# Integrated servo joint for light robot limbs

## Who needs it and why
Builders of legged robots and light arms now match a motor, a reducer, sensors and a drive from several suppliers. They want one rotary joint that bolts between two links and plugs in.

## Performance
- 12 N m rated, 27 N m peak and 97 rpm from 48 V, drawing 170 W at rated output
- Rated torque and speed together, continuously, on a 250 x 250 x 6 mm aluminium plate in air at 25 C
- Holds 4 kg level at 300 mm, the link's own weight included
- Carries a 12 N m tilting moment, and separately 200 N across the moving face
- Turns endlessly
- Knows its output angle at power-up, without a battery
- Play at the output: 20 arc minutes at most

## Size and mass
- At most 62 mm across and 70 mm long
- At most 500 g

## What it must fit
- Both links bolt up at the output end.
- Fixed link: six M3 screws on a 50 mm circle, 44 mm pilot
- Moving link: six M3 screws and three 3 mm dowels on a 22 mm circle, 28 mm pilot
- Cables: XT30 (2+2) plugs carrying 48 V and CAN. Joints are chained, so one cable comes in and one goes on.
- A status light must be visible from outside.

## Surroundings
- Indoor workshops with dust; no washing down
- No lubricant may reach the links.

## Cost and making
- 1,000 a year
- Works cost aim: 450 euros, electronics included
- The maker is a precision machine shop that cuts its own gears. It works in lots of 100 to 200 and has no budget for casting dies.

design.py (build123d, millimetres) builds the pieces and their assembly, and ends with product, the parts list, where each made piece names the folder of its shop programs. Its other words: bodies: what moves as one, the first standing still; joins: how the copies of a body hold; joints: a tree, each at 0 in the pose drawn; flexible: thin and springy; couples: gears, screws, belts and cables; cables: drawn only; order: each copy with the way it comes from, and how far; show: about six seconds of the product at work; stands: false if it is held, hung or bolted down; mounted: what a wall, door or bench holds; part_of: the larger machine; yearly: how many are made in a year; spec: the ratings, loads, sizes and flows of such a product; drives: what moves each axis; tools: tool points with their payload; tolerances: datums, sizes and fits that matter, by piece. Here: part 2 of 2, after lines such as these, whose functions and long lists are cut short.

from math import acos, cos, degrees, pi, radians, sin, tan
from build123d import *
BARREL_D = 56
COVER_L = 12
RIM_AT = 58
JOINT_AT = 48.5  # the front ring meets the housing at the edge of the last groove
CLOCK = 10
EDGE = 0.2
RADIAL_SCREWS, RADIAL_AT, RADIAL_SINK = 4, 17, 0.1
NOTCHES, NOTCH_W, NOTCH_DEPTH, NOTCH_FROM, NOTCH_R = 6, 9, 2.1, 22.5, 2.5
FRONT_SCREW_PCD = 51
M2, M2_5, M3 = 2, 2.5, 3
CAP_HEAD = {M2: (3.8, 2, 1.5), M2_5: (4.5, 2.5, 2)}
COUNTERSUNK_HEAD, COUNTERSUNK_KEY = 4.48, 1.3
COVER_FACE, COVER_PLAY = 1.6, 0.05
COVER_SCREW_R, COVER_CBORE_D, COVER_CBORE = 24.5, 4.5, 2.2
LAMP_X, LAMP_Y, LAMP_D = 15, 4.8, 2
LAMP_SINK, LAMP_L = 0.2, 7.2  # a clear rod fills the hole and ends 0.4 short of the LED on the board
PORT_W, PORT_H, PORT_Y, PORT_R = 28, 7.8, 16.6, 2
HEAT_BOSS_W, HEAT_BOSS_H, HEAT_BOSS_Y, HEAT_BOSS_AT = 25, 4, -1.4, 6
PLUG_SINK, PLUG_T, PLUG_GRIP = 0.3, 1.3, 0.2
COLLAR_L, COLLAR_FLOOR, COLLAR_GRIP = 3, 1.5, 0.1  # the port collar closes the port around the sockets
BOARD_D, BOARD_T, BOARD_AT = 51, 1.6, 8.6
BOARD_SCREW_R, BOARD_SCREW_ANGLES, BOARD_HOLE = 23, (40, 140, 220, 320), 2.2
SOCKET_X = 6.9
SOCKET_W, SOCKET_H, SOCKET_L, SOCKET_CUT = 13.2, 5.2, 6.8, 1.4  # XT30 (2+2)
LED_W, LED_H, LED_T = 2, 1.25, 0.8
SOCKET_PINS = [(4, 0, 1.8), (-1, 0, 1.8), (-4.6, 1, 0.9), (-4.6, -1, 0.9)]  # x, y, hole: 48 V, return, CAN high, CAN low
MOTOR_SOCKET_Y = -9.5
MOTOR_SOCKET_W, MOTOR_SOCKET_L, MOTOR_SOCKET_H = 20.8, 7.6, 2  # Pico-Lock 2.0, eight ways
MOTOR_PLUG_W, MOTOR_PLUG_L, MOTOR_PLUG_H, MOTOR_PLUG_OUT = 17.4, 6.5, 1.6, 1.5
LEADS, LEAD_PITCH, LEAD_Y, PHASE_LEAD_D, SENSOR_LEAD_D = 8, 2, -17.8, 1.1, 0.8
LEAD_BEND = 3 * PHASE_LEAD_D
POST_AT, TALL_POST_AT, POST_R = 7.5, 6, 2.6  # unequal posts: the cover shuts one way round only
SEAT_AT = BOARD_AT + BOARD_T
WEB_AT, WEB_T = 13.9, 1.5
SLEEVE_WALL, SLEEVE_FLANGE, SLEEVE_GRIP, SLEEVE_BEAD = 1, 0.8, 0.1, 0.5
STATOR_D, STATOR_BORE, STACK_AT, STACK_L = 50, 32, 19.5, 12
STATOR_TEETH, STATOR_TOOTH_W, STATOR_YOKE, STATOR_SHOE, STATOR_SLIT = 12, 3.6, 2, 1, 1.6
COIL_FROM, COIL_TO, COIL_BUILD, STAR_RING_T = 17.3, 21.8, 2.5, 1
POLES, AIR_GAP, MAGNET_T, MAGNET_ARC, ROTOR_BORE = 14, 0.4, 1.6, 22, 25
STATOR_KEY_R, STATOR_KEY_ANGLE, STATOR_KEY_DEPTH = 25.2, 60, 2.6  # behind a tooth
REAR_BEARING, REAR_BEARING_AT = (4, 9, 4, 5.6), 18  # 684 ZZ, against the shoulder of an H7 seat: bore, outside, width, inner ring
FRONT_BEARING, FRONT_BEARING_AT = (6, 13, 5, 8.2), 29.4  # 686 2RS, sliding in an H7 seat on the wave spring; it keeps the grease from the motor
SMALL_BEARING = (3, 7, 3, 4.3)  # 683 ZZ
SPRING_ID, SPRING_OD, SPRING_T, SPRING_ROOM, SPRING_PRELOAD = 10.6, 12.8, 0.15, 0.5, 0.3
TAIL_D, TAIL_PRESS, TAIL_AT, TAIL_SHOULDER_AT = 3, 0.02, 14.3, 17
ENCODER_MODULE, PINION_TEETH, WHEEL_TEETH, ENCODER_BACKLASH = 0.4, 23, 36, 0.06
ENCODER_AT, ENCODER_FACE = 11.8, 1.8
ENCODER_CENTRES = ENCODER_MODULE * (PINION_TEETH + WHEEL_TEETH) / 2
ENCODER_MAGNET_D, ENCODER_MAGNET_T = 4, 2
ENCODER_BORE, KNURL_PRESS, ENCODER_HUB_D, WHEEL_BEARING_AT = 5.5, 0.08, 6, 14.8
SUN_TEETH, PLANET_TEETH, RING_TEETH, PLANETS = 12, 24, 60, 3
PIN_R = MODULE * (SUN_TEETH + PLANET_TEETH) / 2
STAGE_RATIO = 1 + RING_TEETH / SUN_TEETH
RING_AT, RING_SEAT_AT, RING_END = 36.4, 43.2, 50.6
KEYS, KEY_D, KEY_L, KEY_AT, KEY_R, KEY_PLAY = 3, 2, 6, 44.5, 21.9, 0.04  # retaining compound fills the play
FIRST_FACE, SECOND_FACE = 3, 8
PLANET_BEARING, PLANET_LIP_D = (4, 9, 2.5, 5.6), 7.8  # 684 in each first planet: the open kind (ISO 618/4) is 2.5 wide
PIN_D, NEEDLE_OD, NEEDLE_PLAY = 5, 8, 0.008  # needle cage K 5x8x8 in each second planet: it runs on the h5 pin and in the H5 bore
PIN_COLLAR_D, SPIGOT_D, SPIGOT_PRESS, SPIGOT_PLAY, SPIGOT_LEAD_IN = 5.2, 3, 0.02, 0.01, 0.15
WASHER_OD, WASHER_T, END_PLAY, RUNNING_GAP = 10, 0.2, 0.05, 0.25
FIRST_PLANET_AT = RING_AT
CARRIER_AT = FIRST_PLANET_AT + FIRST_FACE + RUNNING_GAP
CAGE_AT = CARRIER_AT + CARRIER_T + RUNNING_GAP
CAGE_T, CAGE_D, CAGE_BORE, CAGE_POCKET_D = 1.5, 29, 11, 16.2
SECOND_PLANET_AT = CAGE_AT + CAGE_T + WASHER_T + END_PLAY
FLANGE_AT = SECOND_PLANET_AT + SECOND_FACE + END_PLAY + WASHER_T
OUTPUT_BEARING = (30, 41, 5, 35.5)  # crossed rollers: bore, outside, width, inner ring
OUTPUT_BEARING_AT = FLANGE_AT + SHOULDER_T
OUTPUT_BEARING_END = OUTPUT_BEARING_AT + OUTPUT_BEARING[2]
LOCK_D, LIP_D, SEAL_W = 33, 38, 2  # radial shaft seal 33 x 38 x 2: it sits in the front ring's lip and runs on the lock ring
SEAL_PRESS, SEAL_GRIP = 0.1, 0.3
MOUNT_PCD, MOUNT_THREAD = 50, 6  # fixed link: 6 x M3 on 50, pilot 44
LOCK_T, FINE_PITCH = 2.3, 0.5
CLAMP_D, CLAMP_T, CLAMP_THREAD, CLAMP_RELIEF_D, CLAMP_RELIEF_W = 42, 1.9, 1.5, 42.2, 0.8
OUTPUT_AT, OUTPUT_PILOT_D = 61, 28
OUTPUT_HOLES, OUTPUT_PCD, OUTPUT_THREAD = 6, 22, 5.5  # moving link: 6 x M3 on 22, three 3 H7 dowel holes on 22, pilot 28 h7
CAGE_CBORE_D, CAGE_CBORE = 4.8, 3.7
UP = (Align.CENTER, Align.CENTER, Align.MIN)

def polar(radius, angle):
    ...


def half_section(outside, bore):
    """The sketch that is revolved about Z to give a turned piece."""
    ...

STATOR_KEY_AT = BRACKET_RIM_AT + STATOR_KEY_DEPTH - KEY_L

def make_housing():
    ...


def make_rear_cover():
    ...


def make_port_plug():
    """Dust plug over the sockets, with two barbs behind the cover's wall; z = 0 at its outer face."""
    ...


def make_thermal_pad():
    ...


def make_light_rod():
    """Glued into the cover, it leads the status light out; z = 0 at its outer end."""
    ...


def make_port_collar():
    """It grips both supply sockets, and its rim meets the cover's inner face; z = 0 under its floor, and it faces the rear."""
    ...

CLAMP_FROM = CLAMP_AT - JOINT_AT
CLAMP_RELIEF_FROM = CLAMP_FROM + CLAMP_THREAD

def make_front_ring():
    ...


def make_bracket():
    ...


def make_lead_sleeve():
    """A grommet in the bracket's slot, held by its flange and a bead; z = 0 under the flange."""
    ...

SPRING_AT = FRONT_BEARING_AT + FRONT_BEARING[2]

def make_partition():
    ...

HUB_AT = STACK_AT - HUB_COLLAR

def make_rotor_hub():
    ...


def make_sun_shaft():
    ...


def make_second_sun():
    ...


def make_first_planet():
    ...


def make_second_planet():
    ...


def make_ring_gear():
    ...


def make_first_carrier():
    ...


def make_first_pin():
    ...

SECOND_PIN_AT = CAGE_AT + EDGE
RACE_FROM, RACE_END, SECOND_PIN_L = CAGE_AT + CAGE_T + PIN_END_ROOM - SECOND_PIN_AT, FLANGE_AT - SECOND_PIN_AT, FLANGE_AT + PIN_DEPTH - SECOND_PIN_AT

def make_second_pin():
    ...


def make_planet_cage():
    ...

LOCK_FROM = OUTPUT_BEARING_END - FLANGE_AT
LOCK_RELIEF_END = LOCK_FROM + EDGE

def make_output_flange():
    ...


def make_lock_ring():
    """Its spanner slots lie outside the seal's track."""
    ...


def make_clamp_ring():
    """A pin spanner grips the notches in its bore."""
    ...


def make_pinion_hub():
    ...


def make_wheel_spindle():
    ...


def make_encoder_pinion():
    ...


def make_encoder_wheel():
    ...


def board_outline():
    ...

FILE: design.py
def make_drive_board():
    with BuildPart() as board:
        extrude(board_outline(), BOARD_T, dir=(0, 0, 1))
        with Locations(*[polar(BOARD_SCREW_R, angle) for angle in BOARD_SCREW_ANGLES]):
            Hole(BOARD_HOLE / 2)
        for x, y, hole in SOCKET_PINS:
            with Locations((x - SOCKET_X, PORT_Y + y), (x + SOCKET_X, PORT_Y + y)):
                Hole(hole / 2)
    return board.part


# ---------------------------------------------------------------- Bought pieces
def make_stator_core():
    with BuildPart() as core:
        with BuildSketch():
            Circle(STATOR_BORE / 2 + STATOR_SHOE)
            with PolarLocations(STATOR_BORE / 2, STATOR_TEETH, 180 / STATOR_TEETH):
                Rectangle(4 * STATOR_SHOE, STATOR_SLIT, mode=Mode.SUBTRACT)
            with PolarLocations((STATOR_BORE + STATOR_D - STATOR_YOKE) / 4, STATOR_TEETH):
                Rectangle((STATOR_D - STATOR_BORE - STATOR_YOKE) / 2, STATOR_TOOTH_W)
            Circle(STATOR_BORE / 2, mode=Mode.SUBTRACT)
        extrude(amount=STACK_L)
        with BuildSketch():
            Circle(STATOR_D / 2)
            Circle(STATOR_D / 2 - STATOR_YOKE, mode=Mode.SUBTRACT)
            with PolarLocations(STATOR_KEY_R, 1, STATOR_KEY_ANGLE):
                Circle(KEY_D / 2 + KEY_PLAY, mode=Mode.SUBTRACT)
        extrude(amount=STACK_L)
    return core.part


def make_stator_winding():
    """Twelve coils and the insulated ring that connects them."""
    with BuildPart() as coil:
        with BuildSketch(Plane.YZ.offset(COIL_FROM)):
            with Locations((0, STACK_L / 2)):
                RectangleRounded(STATOR_TOOTH_W + 2 * COIL_BUILD, STACK_L + 2 * COIL_BUILD, COIL_BUILD)
                Rectangle(STATOR_TOOTH_W, STACK_L, mode=Mode.SUBTRACT)
        extrude(amount=COIL_TO - COIL_FROM)
    with BuildPart() as winding:
        with BuildSketch(Plane.XY.offset(-COIL_BUILD - STAR_RING_T)):
            Circle(COIL_TO + EDGE)
            Circle(COIL_FROM - EDGE, mode=Mode.SUBTRACT)
        extrude(amount=STAR_RING_T + EDGE)
        with PolarLocations(0, STATOR_TEETH):
            add(coil.part)
    return winding.part


def make_motor_rotor():
    yoke_r = STATOR_BORE / 2 - AIR_GAP - MAGNET_T
    with BuildPart() as magnet:
        with BuildSketch(Plane.XZ):
            with Locations((yoke_r, 0)):
                Rectangle(MAGNET_T, STACK_L, align=Align.MIN)
        revolve(axis=Axis.Z, revolution_arc=MAGNET_ARC)
    with BuildPart() as rotor:
        Cylinder(yoke_r, STACK_L, align=UP)
        Hole(ROTOR_BORE / 2)
        with PolarLocations(0, POLES):
            add(magnet.part)
    return rotor.part


def plain_ring(inside, outside, length):
    with BuildPart() as ring:
        Cylinder(outside / 2, length, align=UP)
        Hole(inside / 2)
    return ring.part


def rolling_row(bearing, play):
    """The row of balls or rollers, drawn as one rib on the inner ring, which runs in the outer ring's groove"""
    bore, outside, width, ring_d = bearing
    rib = (outside - bore) / 10
    return [(ring_d + play, 0), (ring_d + play, width / 2 - rib), (ring_d + play + 2 * rib, width / 2), (ring_d + play, width / 2 + rib), (ring_d + play, width)]


def inner_ring(bearing):
    bore, _, width, _ = bearing
    with BuildPart() as ring:
        revolve(half_section(rolling_row(bearing, 0), [(bore, 0), (bore, width)]), Axis.Z)
    return ring.part


def outer_ring(bearing):
    _, outside, width, _ = bearing
    with BuildPart() as ring:
        revolve(half_section([(outside, 0, EDGE), (outside, width, EDGE)], rolling_row(bearing, END_PLAY)), Axis.Z)
    return ring.part


def pin(d, length):
    with BuildPart() as body:
        Cylinder(d / 2, length, align=UP)
        chamfer(body.edges().filter_by(GeomType.CIRCLE), EDGE)
    return body.part


def make_wave_spring():
    """Three waves, drawn at their free height, so that they stand into both seats by half the preload."""
    rise, waves = (SPRING_ROOM + SPRING_PRELOAD - SPRING_T) / 2, 3
    with BuildPart() as spring:
        for wave in range(2 * waves):
            for step in range(7):
                angle = (wave + step / 6) * 180 / waves
                with BuildSketch(Plane.XZ.rotated((0, 0, angle))):
                    with Locations(((SPRING_ID + SPRING_OD) / 4, SPRING_T / 2 + rise * (1 - cos(radians(waves * angle))))):
                        Rectangle((SPRING_OD - SPRING_ID) / 2, SPRING_T)
            loft()
    return spring.part


def make_output_seal():
    """Its case stands on the bearing's outer ring at z = 0, and its lip points toward the grease."""
    case_d, web = LIP_D - 1.4, SEAL_W - 0.6
    lip = [(LOCK_D + 2.2, web), (LOCK_D + 0.4, 0.4), (LOCK_D - SEAL_GRIP, 0.7), (LOCK_D + 1.8, SEAL_W)]
    with BuildPart() as seal:
        revolve(half_section([(LIP_D + SEAL_PRESS, 0, EDGE), (LIP_D + SEAL_PRESS, SEAL_W)], [(case_d, 0), (case_d, web), *lip]), Axis.Z)
    return seal.part


def cap_screw(d, length):
    head_d, head, key = CAP_HEAD[d]
    with BuildPart() as screw:
        revolve(half_section([(d, -length, EDGE), (d, 0), (head_d, 0), (head_d, head, EDGE)], [(0, -length), (0, head)]), Axis.Z)
        with BuildSketch(Plane.XY.offset(head)):
            RegularPolygon(key / 2, 6, major_radius=False)
        extrude(amount=-0.55 * head, mode=Mode.SUBTRACT)
    return screw.part


def countersunk_screw(d, length):
    head = (COUNTERSUNK_HEAD - d) / 2
    with BuildPart() as screw:
        revolve(half_section([(d, -length, EDGE), (d, -head), (COUNTERSUNK_HEAD, 0)], [(0, -length), (0, 0)]), Axis.Z)
        with BuildSketch():
            RegularPolygon(COUNTERSUNK_KEY / 2, 6, major_radius=False)
        extrude(amount=-0.7 * head, mode=Mode.SUBTRACT)
    return screw.part


def make_supply_socket():
    """XT30 (2+2), keyed by two cut corners; z = 0 on the board."""
    wall, floor = 0.6, 1.5
    with BuildPart() as socket:
        with BuildSketch() as shroud:
            Rectangle(SOCKET_W, SOCKET_H)
            chamfer(shroud.vertices().group_by(Axis.X)[-1], SOCKET_CUT)
        extrude(amount=SOCKET_L)
        with BuildSketch(Plane.XY.offset(floor)) as mouth:
            Rectangle(SOCKET_W - 2 * wall, SOCKET_H - 2 * wall)
            chamfer(mouth.vertices().group_by(Axis.X)[-1], 1.1)
        extrude(amount=SOCKET_L, mode=Mode.SUBTRACT)
        for x, y, hole in SOCKET_PINS:
            with Locations((x, y, -BOARD_T - 0.8)):
                Cylinder(hole / 2 - 0.1, BOARD_T + SOCKET_L, align=UP)
    return socket.part


def make_status_light():
    """An LED; z = 0 on the board."""
    with BuildPart() as led:
        Box(LED_W, LED_H, LED_T, align=UP)
    return led.part


def make_motor_socket():
    """Its mouth looks toward -Y; z = 0 on the board."""
    with BuildPart() as socket:
        Box(MOTOR_SOCKET_W, MOTOR_SOCKET_L, MOTOR_SOCKET_H, align=UP)
        with Locations((0, -MOTOR_SOCKET_L / 2 - MOTOR_PLUG_OUT, MOTOR_SOCKET_H / 2)):
            Box(MOTOR_PLUG_W, MOTOR_PLUG_L, MOTOR_PLUG_H, align=(Align.CENTER, Align.MIN, Align.CENTER), mode=Mode.SUBTRACT)
    return socket.part


def make_motor_plug():
    """The leads enter at y = 0."""
    with BuildPart() as plug:
        Box(MOTOR_PLUG_W, MOTOR_PLUG_L, MOTOR_PLUG_H, align=(Align.CENTER, Align.MIN, Align.CENTER))
        Box(MOTOR_SOCKET_W, MOTOR_PLUG_OUT, MOTOR_PLUG_H, align=(Align.CENTER, Align.MIN, Align.CENTER))
    return plug.part


# ---------------------------------------------------------------- Placing
MODULE_FRAME = Pos(0, 0, BARREL_D / 2) * Rot(CLOCK, 0, 0) * Plane((0, 0, 0), x_dir=(0, 1, 0), z_dir=(1, 0, 0)).location
REARWARD = Rot(0, 180, 0)
PLANET_ANGLES = [360 / PLANETS * i for i in range(PLANETS)]
MOTOR_PLUG_Y = MOTOR_SOCKET_Y - MOTOR_SOCKET_L / 2 - MOTOR_PLUG_OUT
MOTOR_PLUG_AT = BOARD_AT - MOTOR_SOCKET_H / 2


def at(station, x=0, y=0):
    return MODULE_FRAME * Pos(x, y, station)


def around(station, radius, count, start=0):
    return [at(station) * Rot(0, 0, start + 360 / count * i) * Pos(radius, 0, 0) for i in range(count)]


def on_pins(*stations):
    return [place for station in stations for place in around(station, PIN_R, PLANETS)]


def point(station, x=0, y=0):
    return [round(v, 4) for v in at(station, x, y).position]


def way(x, y, z):
    return [round(v, 4) for v in at(z, x, y).position - at(0).position]


if __name__ == "__main__":
    first_planet, second_planet = make_first_planet(), make_second_planet()
    needle_bearing = plain_ring(PIN_D + NEEDLE_PLAY, NEEDLE_OD, SECOND_FACE)  # cage and needles are drawn as one ring
    planet_inner, planet_outer = inner_ring(PLANET_BEARING), outer_ring(PLANET_BEARING)
    first_pin, second_pin, key_pin = make_first_pin(), make_second_pin(), pin(KEY_D, KEY_L)
    washer, magnet = plain_ring(PIN_D + END_PLAY, WASHER_OD, WASHER_T), pin(ENCODER_MAGNET_D, ENCODER_MAGNET_T)
    small_inner, small_outer, supply_socket = inner_ring(SMALL_BEARING), outer_ring(SMALL_BEARING), make_supply_socket()
    front_screw, cover_screw, board_screw, cage_screw = cap_screw(M2, 12), cap_screw(M2, 10), cap_screw(M2, 5), cap_screw(M2_5, 10)
    radial_screw = countersunk_screw(M2, 5)
    half_tooth = Rot(0, 0, 180 / PLANET_TEETH)
    assembly = Compound(children=[
        at(COVER_L) * make_housing(),  # Housing-1
        at(0) * make_rear_cover(),  # Rear cover-1
        at(PLUG_SINK, 0, PORT_Y) * make_port_plug(),  # Port plug-1
        at(HEAT_BOSS_AT, 0, HEAT_BOSS_Y) * make_thermal_pad(),  # Thermal pad-1
        at(LAMP_SINK, LAMP_X, LAMP_Y) * make_light_rod(),  # Light rod-1
        at(COVER_FACE + COLLAR_L, 0, PORT_Y) * REARWARD * make_port_collar(),  # Port collar-1
        at(JOINT_AT) * make_front_ring(),  # Front ring-1
        at(TALL_POST_AT) * make_bracket(),  # Bracket-1
        at(WEB_AT, 0, LEAD_Y) * make_lead_sleeve(),  # Lead sleeve-1
        at(FRONT_BEARING_AT) * make_partition(),  # Partition-1
        at(STACK_AT) * make_stator_core(),  # Motor stator-1
        at(STACK_AT) * make_stator_winding(),  # Motor winding-1
        at(STACK_AT) * make_motor_rotor(),  # Motor rotor-1
        at(HUB_AT) * make_rotor_hub(),  # Rotor hub-1
        at(TAIL_AT) * make_sun_shaft(),  # Sun shaft-1
        at(REAR_BEARING_AT) * inner_ring(REAR_BEARING),  # Rear bearing inner ring-1
        at(REAR_BEARING_AT) * outer_ring(REAR_BEARING),  # Rear bearing outer ring-1
        at(FRONT_BEARING_AT) * inner_ring(FRONT_BEARING),  # Front bearing inner ring-1
        at(FRONT_BEARING_AT) * outer_ring(FRONT_BEARING),  # Front bearing outer ring-1
        at(SPRING_AT - SPRING_PRELOAD / 2) * make_wave_spring(),  # Wave spring-1
        at(RING_AT) * make_ring_gear(),  # Ring gear-1
        *[place * key_pin for place in around(KEY_AT, KEY_R, KEYS) + around(STATOR_KEY_AT, STATOR_KEY_R, 1, STATOR_KEY_ANGLE)],  # Key pin
        at(CARRIER_AT) * make_first_carrier(),  # First carrier-1
        at(CARRIER_AT) * make_second_sun(),  # Second sun-1
        *[place * first_pin for place in on_pins(FIRST_PLANET_AT)],  # First pin
        *[place * half_tooth * first_planet for place in on_pins(FIRST_PLANET_AT)],  # First planet
        *[place * planet_inner for place in on_pins(FIRST_PLANET_AT)],  # Planet bearing inner ring
        *[place * planet_outer for place in on_pins(FIRST_PLANET_AT)],  # Planet bearing outer ring
        *[place * second_pin for place in on_pins(SECOND_PIN_AT)],  # Second pin
        *[place * half_tooth * second_planet for place in on_pins(SECOND_PLANET_AT)],  # Second planet
        *[place * needle_bearing for place in on_pins(SECOND_PLANET_AT)],  # Needle bearing
        *[place * washer for place in on_pins(CAGE_AT + CAGE_T, FLANGE_AT - WASHER_T)],  # Thrust washer
        at(CAGE_AT) * make_planet_cage(),  # Planet cage-1
        at(FLANGE_AT) * make_output_flange(),  # Output flange-1
        at(OUTPUT_BEARING_AT) * REARWARD * make_clamp_ring(),  # Clamp ring-1
        at(OUTPUT_BEARING_AT) * inner_ring(OUTPUT_BEARING),  # Output bearing inner ring-1
        at(OUTPUT_BEARING_AT) * outer_ring(OUTPUT_BEARING),  # Output bearing outer ring-1
        at(OUTPUT_BEARING_END) * make_lock_ring(),  # Lock ring-1
        at(OUTPUT_BEARING_END) * make_output_seal(),  # Output seal-1
        *[place * small_inner for place in (at(FLANGE_AT), at(WHEEL_BEARING_AT, ENCODER_CENTRES))],  # Small bearing inner ring
        *[place * small_outer for place in (at(FLANGE_AT), at(WHEEL_BEARING_AT, ENCODER_CENTRES))],  # Small bearing outer ring
        at(ENCODER_AT) * make_pinion_hub(),  # Pinion hub-1
        at(ENCODER_AT, ENCODER_CENTRES) * make_wheel_spindle(),  # Wheel spindle-1
        at(ENCODER_AT) * make_encoder_pinion(),  # Encoder pinion-1
        at(ENCODER_AT, ENCODER_CENTRES) * Rot(0, 0, 180 / WHEEL_TEETH) * make_encoder_wheel(),  # Encoder wheel-1
        *[at(ENCODER_AT, x) * magnet for x in (0, ENCODER_CENTRES)],  # Encoder magnet
        at(SEAT_AT) * REARWARD * make_drive_board(),  # Drive board-1
        *[at(BOARD_AT, x, PORT_Y) * REARWARD * supply_socket for x in (SOCKET_X, -SOCKET_X)],  # Supply socket
        at(BOARD_AT, LAMP_X, LAMP_Y) * REARWARD * make_status_light(),  # Status light-1
        at(BOARD_AT, 0, MOTOR_SOCKET_Y) * REARWARD * make_motor_socket(),  # Motor socket-1
        at(MOTOR_PLUG_AT, 0, MOTOR_PLUG_Y) * make_motor_plug(),  # Motor plug-1
        *[place * front_screw for place in around(RIM_AT - NOTCH_DEPTH, FRONT_SCREW_PCD / 2, NOTCHES)],  # Front screw
        *[place * Rot(0, 90, 0) * radial_screw for place in around(RADIAL_AT, BARREL_D / 2 - RADIAL_SINK, RADIAL_SCREWS)],  # Radial screw
        *[place * REARWARD * cover_screw for place in around(COVER_CBORE, COVER_SCREW_R, 2)],  # Cover screw
        *[at(BOARD_AT, *polar(BOARD_SCREW_R, angle)) * REARWARD * board_screw for angle in BOARD_SCREW_ANGLES],  # Board screw
        *[place * cage_screw for place in around(OUTPUT_AT - CAGE_CBORE, PIN_R, PLANETS, 180 / PLANETS)],  # Cage screw
    ])


def copies(name, *numbers):
    return [f"{name}-{n}" for n in numbers]


def made(folder, material, finish, **more):
    return {"folder": folder, "material": material, "finish": finish, **more}


def hinge(name, on, station, x=0, y=0):
    return {"name": name, "type": "hinge", "on": on, "moves": name, "at": point(station, x, y), "axis": FRONT}


def put(names, side=None, travel=20):
    return {"put": names, "from": side, "travel": travel} if side else {"put": names}


def planned_thread(male, d, pitch, start, end):
    return {"male": male, "d": d, "pitch": pitch, "from": [0, 0, start], "to": [0, 0, end]}


def lead(number, d, finish):
    """From the winding through the sleeve, and in a service loop under the cover to the plug."""
    x = (number - (LEADS + 1) / 2) * LEAD_PITCH
    station, y, heading = WEB_AT - SLEEVE_FLANGE, LEAD_Y, 0
    crest = station - 3 * LEAD_BEND
    dip = degrees(acos(1 - (MOTOR_PLUG_AT - crest) / (2 * LEAD_BEND)))
    through = [["frame", point(start, x, y), REAR] for start in (STACK_AT - COIL_BUILD - STAR_RING_T, station)]
    for turn in (-45, -45, 45, 45, 45, 45, dip, -dip):
        chord = polar(2 * LEAD_BEND * sin(radians(abs(turn) / 2)), heading + turn / 2)
        station, y, heading = station - chord[0], y + chord[1], heading + turn
        through.append(["frame", point(station, x, y), way(0, sin(radians(heading)), -cos(radians(heading)))])
    through[-1][1] = point(MOTOR_PLUG_AT, x, MOTOR_PLUG_Y)
    return {"d": d, "finish": finish, "through": through}


FRONT, REAR = [1, 0, 0], [-1, 0, 0]
THREE = range(1, PLANETS + 1)
BLACK, GEAR_STEEL, SHAFT_STEEL = "#151517 anodised", "case-hardening steel 16MnCr5", "alloy steel 42CrMo4"
# The motor is wound to order, 2.5 shorter than the stock size
# Rated torque and speed together leave 48 W of heat. They are continuous on the rating plate (aluminium, 250 x 250 x 6, air at 25 C), where
#   the winding reaches about 115 C; on a 300 x 50 x 10 link they hold for two thirds of the time. The thermistor cuts the current back from 120 C.
MOTOR = "frameless brushless motor 50x18, 48 V, 0.37 N m at 3500 rpm and 3.8 A, 0.83 N m peak at 9.9 A, with thermistor"
CROSSED_ROLLERS = "crossed roller bearing CRBT 305 A, 30x41x5, open"
PLANET_BALLS = "ball bearing 684, 4x9x2.5, open, C3"
MOTOR_CONNECTOR = "Molex Pico-Lock 2.0 connector, 8 ways, keyed, 5 A a contact"
MOTOR_RATED, MOTOR_PEAK, MOTOR_RPM, EFFICIENCY = 0.37, 0.83, 3500, 0.9
RATIO = STAGE_RATIO**2
PAYLOAD, LINK_L = 4, 300

product = {
    "name": "Integrated servo joint module, 56 mm, 36:1",
    "yearly": 1000,
    "part_of": "robot limb",
    "stands": False,
    "mounted": ["Front ring-1"],
    "pieces": {
        "Housing": made("housing", "aluminium 7075-T6", BLACK),
        "Rear cover": made("rear_cover", "aluminium 6061-T6", BLACK),
        "Front ring": made("front_ring", "aluminium 7075-T6", BLACK, threads=[planned_thread(False, CLAMP_D, FINE_PITCH, CLAMP_FROM, CLAMP_RELIEF_FROM)]),
        "Port plug": made("port_plug", "silicone", "black rubber"),
        "Thermal pad": made("thermal_pad", "silicone", "#8fa6bd rubber"),
        "Light rod": made("light_rod", "acrylic (PMMA)", "#dfe8ee plastic"),
        "Port collar": made("port_collar", "silicone", "black rubber"),
        "Bracket": made("bracket", "aluminium 6061-T6", "aluminium"),
        "Lead sleeve": made("lead_sleeve", "silicone", "black rubber"),
        "Partition": made("partition", "aluminium 6061-T6", "aluminium"),
        "Rotor hub": made("rotor_hub", SHAFT_STEEL, "steel"),
        "Sun shaft": made("sun_shaft", GEAR_STEEL, "steel"),
        "Ring gear": made("ring_gear", SHAFT_STEEL, "steel"),  # heat-treated stock; it is sent out last to be nitrided, with no quench
        "First planet": made("first_planet", GEAR_STEEL, "steel"),
        "First carrier": made("first_carrier", SHAFT_STEEL, "steel"),
        "First pin": made("first_pin", "bearing steel 100Cr6", "steel"),
        "Second pin": made("second_pin", "bearing steel 100Cr6", "steel"),
        "Second sun": made("second_sun", GEAR_STEEL, "steel"),
        "Second planet": made("second_planet", GEAR_STEEL, "steel"),
        "Planet cage": made("planet_cage", "aluminium 7075-T6", "aluminium"),
        "Output flange": made("output_flange", SHAFT_STEEL, "nickel", threads=[planned_thread(True, OUTPUT_BEARING[0], FINE_PITCH, LOCK_FROM + LOCK_T, LOCK_RELIEF_END)]),
        "Lock ring": made("lock_ring", SHAFT_STEEL, "blackened steel", threads=[planned_thread(False, OUTPUT_BEARING[0], FINE_PITCH, 0, LOCK_T)]),
        "Clamp ring": made("clamp_ring", SHAFT_STEEL, "blackened steel", threads=[planned_thread(True, CLAMP_D, FINE_PITCH, 0, CLAMP_T)]),
        "Pinion hub": made("pinion_hub", "brass C360", "brass"),
        "Wheel spindle": made("wheel_spindle", "brass C360", "brass"),
        "Encoder pinion": made("encoder_pinion", "acetal (POM)", "white plastic"),
        "Encoder wheel": made("encoder_wheel", "acetal (POM)", "white plastic"),
        "Drive board": made("drive_board", "FR4", "green plastic"),
        "Motor stator": {"bought": MOTOR, "material": "steel", "finish": "steel", "grams": 59},
        "Motor winding": {"bought": MOTOR, "material": "copper", "finish": "copper", "grams": 27},
        "Motor rotor": {"bought": MOTOR, "material": "steel", "finish": "nickel", "grams": 24},
        "Rear bearing inner ring": {"bought": "BEARING 684"},
        "Rear bearing outer ring": {"bought": "BEARING 684"},
        "Front bearing inner ring": {"bought": "BEARING 686"},
        "Front bearing outer ring": {"bought": "BEARING 686"},
        "Small bearing inner ring": {"bought": "BEARING 683"},
        "Small bearing outer ring": {"bought": "BEARING 683"},
        "Output bearing inner ring": {"bought": CROSSED_ROLLERS, "material": "steel", "finish": "steel", "grams": 10},
        "Output bearing outer ring": {"bought": CROSSED_ROLLERS, "material": "steel", "finish": "steel", "grams": 11},
        "Wave spring": {"bought": "wave spring washer for a 13 mm bearing seat, 10 N", "material": "spring steel", "finish": "steel", "flexible": True},
        "Output seal": {"bought": "slim radial shaft seal 33x38x2, NBR on a steel case, springless", "material": "rubber NBR", "finish": "black rubber", "grams": 1},
        "Planet bearing inner ring": {"bought": PLANET_BALLS, "material": "steel", "finish": "steel", "grams": 0.25},
        "Planet bearing outer ring": {"bought": PLANET_BALLS, "material": "steel", "finish": "steel", "grams": 0.4},
        "Needle bearing": {"bought": "needle roller and cage assembly K 5x8x8 TN, needles 0/-0.002", "material": "steel", "finish": "steel", "grams": 0.7},
        "Thrust washer": {"bought": "shim washer 5x10x0.2, hardened", "material": "spring steel", "finish": "steel"},
        "Key pin": {"bought": "ISO2338 2x6"},
        "Encoder magnet": {"bought": "disc magnet 4x2, N35SH, magnetised across its diameter", "material": "steel", "finish": "nickel", "grams": 0.2},  # NdFeB
        "Supply socket": {"bought": "XT30 (2+2) upright board socket, keyed, 15 A and CAN", "material": "PA6", "finish": "yellow plastic", "grams": 1.2},
        "Status light": {"bought": "green LED, size 0805", "material": "PA6", "finish": "green plastic", "grams": 0.01},
        "Motor socket": {"bought": MOTOR_CONNECTOR, "material": "PA6", "finish": "black plastic", "grams": 0.5},
        "Motor plug": {"bought": MOTOR_CONNECTOR, "material": "PA6", "finish": "white plastic", "grams": 0.4},
        "Front screw": {"bought": "ISO4762 M2x12", "finish": "blackened steel"},
        "Radial screw": {"bought": "ISO10642 M2x5", "finish": "blackened steel"},
        "Cover screw": {"bought": "ISO4762 M2x10", "finish": "blackened steel"},
        "Board screw": {"bought": "ISO4762 M2x5"},
        "Cage screw": {"bought": "ISO4762 M2.5x10", "finish": "blackened steel"},
    },
    "bodies": {
        "frame": ["Housing-1"],
        "output": ["Output flange-1", "Planet cage-1", "Lock ring-1", "Output bearing inner ring-1", "Small bearing outer ring-1",
                   *copies("Second pin", *THREE), *copies("Cage screw", *THREE), *copies("Thrust washer", *range(1, 7))],
        "carrier": ["First carrier-1", "Second sun-1", "Small bearing inner ring-1", *copies("First pin", *THREE), *copies("Planet bearing inner ring", *THREE)],
        "rotor": ["Sun shaft-1", "Rotor hub-1", "Motor rotor-1", "Rear bearing inner ring-1", "Front bearing inner ring-1",
                  "Pinion hub-1", "Encoder pinion-1", "Encoder magnet-1"],
        "encoder wheel": ["Wheel spindle-1", "Encoder wheel-1", "Encoder magnet-2", "Small bearing inner ring-2"],
        **{f"first planet {n}": [f"First planet-{n}", f"Planet bearing outer ring-{n}"] for n in THREE},
        **{f"second planet {n}": [f"Second planet-{n}", f"Needle bearing-{n}"] for n in THREE},
    },
    # Every screw and both threaded rings go in with medium thread lock; round seats that are glued take retaining compound;
    # the faces where housing and front ring meet are left bare and take thermal paste
    "joins": [
        ["Motor stator-1", "Housing-1", "press"],
        ["Partition-1", "Housing-1", "press"],
        ["Motor rotor-1", "Rotor hub-1", "glue"],
        ["Rotor hub-1", "Sun shaft-1", "press"],
        ["Front bearing inner ring-1", "Sun shaft-1", "press"],
        ["Rear bearing inner ring-1", "Sun shaft-1", "press"],
        ["Ring gear-1", "Housing-1", "press"],
        ["Output seal-1", "Front ring-1", "press"],
        ["Second sun-1", "First carrier-1", "press"],
        *[[f"First pin-{n}", "First carrier-1", "press"] for n in THREE],
        *[[f"Planet bearing inner ring-{n}", f"First pin-{n}", "press"] for n in THREE],
        *[[f"Planet bearing outer ring-{n}", f"First planet-{n}", "press"] for n in THREE],
        *[[f"Second pin-{n}", "Output flange-1", "press"] for n in THREE],
        ["Small bearing outer ring-1", "Output flange-1", "glue"],
        ["Small bearing outer ring-2", "Bracket-1", "glue"],
        ["Small bearing inner ring-2", "Wheel spindle-1", "glue"],
        ["Pinion hub-1", "Sun shaft-1", "press"],
        ["Encoder pinion-1", "Pinion hub-1", "press"],
        ["Encoder wheel-1", "Wheel spindle-1", "press"],
        ["Encoder magnet-1", "Pinion hub-1", "glue"],
        ["Encoder magnet-2", "Wheel spindle-1", "glue"],
        ["Lead sleeve-1", "Bracket-1", "snap"],
        ["Port plug-1", "Rear cover-1", "snap"],
        ["Thermal pad-1", "Rear cover-1", "glue"],  # by its own adhesive face
        ["Light rod-1", "Rear cover-1", "glue"],
        *[["Port collar-1", socket, "press"] for socket in copies("Supply socket", 1, 2)],
        *[[piece, "Drive board-1", "solder"] for piece in ("Supply socket-1", "Supply socket-2", "Motor socket-1", "Status light-1")],
    ],
    "joints": [
        hinge("output", "frame", OUTPUT_BEARING_AT + OUTPUT_BEARING[2] / 2),
        hinge("carrier", "frame", CARRIER_AT),
        hinge("rotor", "frame", STACK_AT + STACK_L / 2),
        hinge("encoder wheel", "frame", WHEEL_BEARING_AT, ENCODER_CENTRES),
        *[hinge(f"first planet {n}", "carrier", FIRST_PLANET_AT + PLANET_BEARING[2] / 2, *polar(PIN_R, a)) for n, a in zip(THREE, PLANET_ANGLES)],
        *[hinge(f"second planet {n}", "output", SECOND_PLANET_AT + SECOND_FACE / 2, *polar(PIN_R, a)) for n, a in zip(THREE, PLANET_ANGLES)],
    ],
    # The rotor drives; the ratios run back from the output, and each sun names one of its three planets
    "couples": [
        *[{"follows": f"second planet {n}", "drive": "output", "ratio": -RING_TEETH / PLANET_TEETH, "between": [f"Second planet-{n}", "Ring gear-1"]} for n in THREE],
        {"follows": "carrier", "drive": "output", "ratio": STAGE_RATIO, "between": ["Second sun-1", "Second planet-1"]},
        *[{"follows": f"first planet {n}", "drive": "carrier", "ratio": -RING_TEETH / PLANET_TEETH, "between": [f"First planet-{n}", "Ring gear-1"]} for n in THREE],
        {"follows": "rotor", "drive": "carrier", "ratio": STAGE_RATIO, "between": ["Sun shaft-1", "First planet-1"]},
        {"follows": "encoder wheel", "drive": "rotor", "ratio": -PINION_TEETH / WHEEL_TEETH, "between": ["Encoder wheel-1", "Encoder pinion-1"]},
    ],
    "drives": [{"joint": "output", "by": ["Motor stator-1", "Motor rotor-1"], "rated": round(MOTOR_RATED * RATIO * EFFICIENCY),
                "peak": round(MOTOR_PEAK * RATIO * EFFICIENCY), "speed": round(MOTOR_RPM * 6 / RATIO), "brake": False}],
    # The payload, with its link's own weight in it, is what the rated torque holds level; speeding it up draws on the peak torque
    "tools": [{"on": "Output flange-1", "at": point(OUTPUT_AT, *polar(LINK_L, -CLOCK)), "payload_kg": PAYLOAD}],
    # Rails: 48 V, 3.5 A rated and 10 A peak, from the robot to either supply socket (the other passes supply and CAN on), then through a 10 A fuse;
    #   its surge clamp holds 74 V at 10 A; gate driver and bulk capacitor bear 80 V, all else behind it 100 V;
    #   5 V, 0.2 A from the board's step-down converter; 3.3 V, 0.15 A from its regulator, for controller, encoders, CAN and status light.
    # Motor: three MOSFET half bridges, 9.9 A peak, each with a Kelvin-sensed shunt; two 0.35 mm2 leads and two plug contacts a phase (leads 2 to 7).
    # Winding thermistor: an analogue input of the controller, by leads 1 and 8.
    # Both encoder chips sit on the board over their magnets, on SPI. There is no brake and no fan.
    # The emergency stop is the robot's contactor in the 48 V supply. Braking energy goes back to the supply; where that takes none, the
    #   controller, which the turning motor then feeds, shorts the phases by the low MOSFETs above 55 V, and the winding takes it.
    "cables": [
        *[lead(n, SENSOR_LEAD_D, "white plastic") for n in (1, 8)],
        *[lead(n, PHASE_LEAD_D, f"{colour} plastic") for colour, pair in (("red", (2, 3)), ("yellow", (4, 5)), ("blue", (6, 7))) for n in pair],
    ],
    "order": [
        put(["Housing-1"]),
        put(["Partition-1"], REAR, 30),
        put(["Key pin-4"], REAR),
        put(["Motor stator-1", "Motor winding-1"], REAR, 30),
        put(copies("Key pin", *THREE), FRONT),
        put(["Ring gear-1"], FRONT),
        put(["Wave spring-1"], REAR, 30),
        {"group": "rotor", "steps": [
            put(["Sun shaft-1"]),
            put(["Front bearing inner ring-1", "Front bearing outer ring-1"], REAR, 25),
            put(["Rotor hub-1"], REAR),
            put(["Motor rotor-1"], FRONT, 25),
            put(["Rear bearing inner ring-1", "Rear bearing outer ring-1"], REAR),
            put(["Pinion hub-1"], REAR),
            put(["Encoder magnet-1"], REAR)]},
        {"group": "encoder wheel", "steps": [
            put(["Wheel spindle-1"]),
            put(["Encoder wheel-1"], REAR),
            put(["Encoder magnet-2"], REAR)]},
        put(["@rotor"], REAR, 35),
        {"group": "bracket", "steps": [
            put(["Bracket-1"]),
            put(["Lead sleeve-1"], REAR),
            put(["Small bearing inner ring-2", "Small bearing outer ring-2"], REAR)]},
        put(["@bracket"], REAR),  # over the motor's ready-made plug, whose leads stand straight up
        *[put([f"Radial screw-{n + 1}"], way(*polar(1, 360 / RADIAL_SCREWS * n), 0), 10) for n in range(RADIAL_SCREWS)],
        *[{"group": f"first planet {n}", "steps": [
            put([f"First planet-{n}"]),
            put([f"Planet bearing inner ring-{n}", f"Planet bearing outer ring-{n}"], REAR)]} for n in THREE],

        {"group": "first stage", "steps": [
            put(["First carrier-1"]),
            put(["Second sun-1"], FRONT),
            put(copies("First pin", *THREE), REAR),
            *[put([f"@first planet {n}"], REAR) for n in THREE]]},
        put(["@first stage"], FRONT, 25),
        {"group": "second stage", "steps": [
            put(["Output flange-1"]),
            put(["Small bearing inner ring-1", "Small bearing outer ring-1"], REAR),
            put(copies("Second pin", *THREE), REAR),
            put(["Output bearing inner ring-1", "Output bearing outer ring-1"], FRONT),
            put(["Lock ring-1"], FRONT),
            put(["Front ring-1"], FRONT),
            put(["Clamp ring-1"], REAR),
            put(["Output seal-1"], FRONT),
            put(copies("Thrust washer", 4, 5, 6), REAR),
            put(copies("Needle bearing", *THREE), REAR),
            put(copies("Second planet", *THREE), REAR),
            put(copies("Thrust washer", *THREE), REAR),
            put(["Planet cage-1"], REAR),
            put(copies("Cage screw", *THREE), FRONT)]},
        put(["@second stage"], FRONT),
        put(copies("Front screw", *range(1, NOTCHES + 1)), FRONT),
        put(["Encoder pinion-1"], REAR),
        put(["@encoder wheel"], REAR),
        {"group": "drive", "steps": [
            put(["Drive board-1"]),
            put(["Motor socket-1", "Status light-1", *copies("Supply socket", 1, 2)], REAR),
            put(["Motor plug-1"], way(0, -1, 0), MOTOR_PLUG_L)]},  # the leads' loop lets the board stand 8 above its seat for this
        put(["@drive"], REAR),
        put(copies("Board screw", 1, 2, 3, 4), REAR),
        put(["Port collar-1"], REAR),  # the cover pushes it home
        {"group": "cover", "steps": [put(["Rear cover-1"]), put(["Thermal pad-1"], FRONT), put(["Light rod-1"], FRONT)]},
        put(["@cover"], REAR),
        put(copies("Cover screw", 1, 2), REAR),
        put(["Port plug-1"], REAR, 10),
    ],
    "show": [
        {"move": {"output": 90}, "seconds": 1.2},
        {"move": {"output": -90}, "seconds": 1.6},
        {"move": {"output": 360}, "seconds": 2, "steady": True},
        {"move": {"output": 0}, "seconds": 1.6},
    ],
    # The two raceways of each needle cage set its play; the pin's length from tip to shoulder sets its end room
    "tolerances": {
        "Second planet": {"features": [{"at": [0, 0, SECOND_FACE / 2], "size": "H5", "ra": 0.2}]},
        "Second pin": {"datums": [[0, 0, SECOND_PIN_L]],
                       "features": [{"at": [PIN_D / 2, 0, (RACE_FROM + RACE_END) / 2], "size": "h5", "ra": 0.2},
                                    {"at": [(PIN_D + SPIGOT_D) / 4, 0, RACE_FROM], "place": 0.03}]},
    },
    "spec": {
        "size": [OUTPUT_AT, BARREL_D, BARREL_D],
        "grams": 444,
        "volts": 48,
        "watts": 170,
        "mates": [["Front ring-1", f"PCD {MOUNT_PCD}"], ["Output flange-1", f"PCD {OUTPUT_PCD}"]],
        # The last load is the rated tilting moment, 12 N m, under which the output bearing has a static safety of 2.9
        "loads": [{"joint": "output", "newton_metres": 27}, {"on": "Output flange-1", "newtons": 200, "way": [0, 0, -1], "at": point(OUTPUT_AT)},
                  {"on": "Output flange-1", "newtons": 10 * PAYLOAD, "way": [0, 0, -1], "at": point(OUTPUT_AT + LINK_L)}],
    },
}
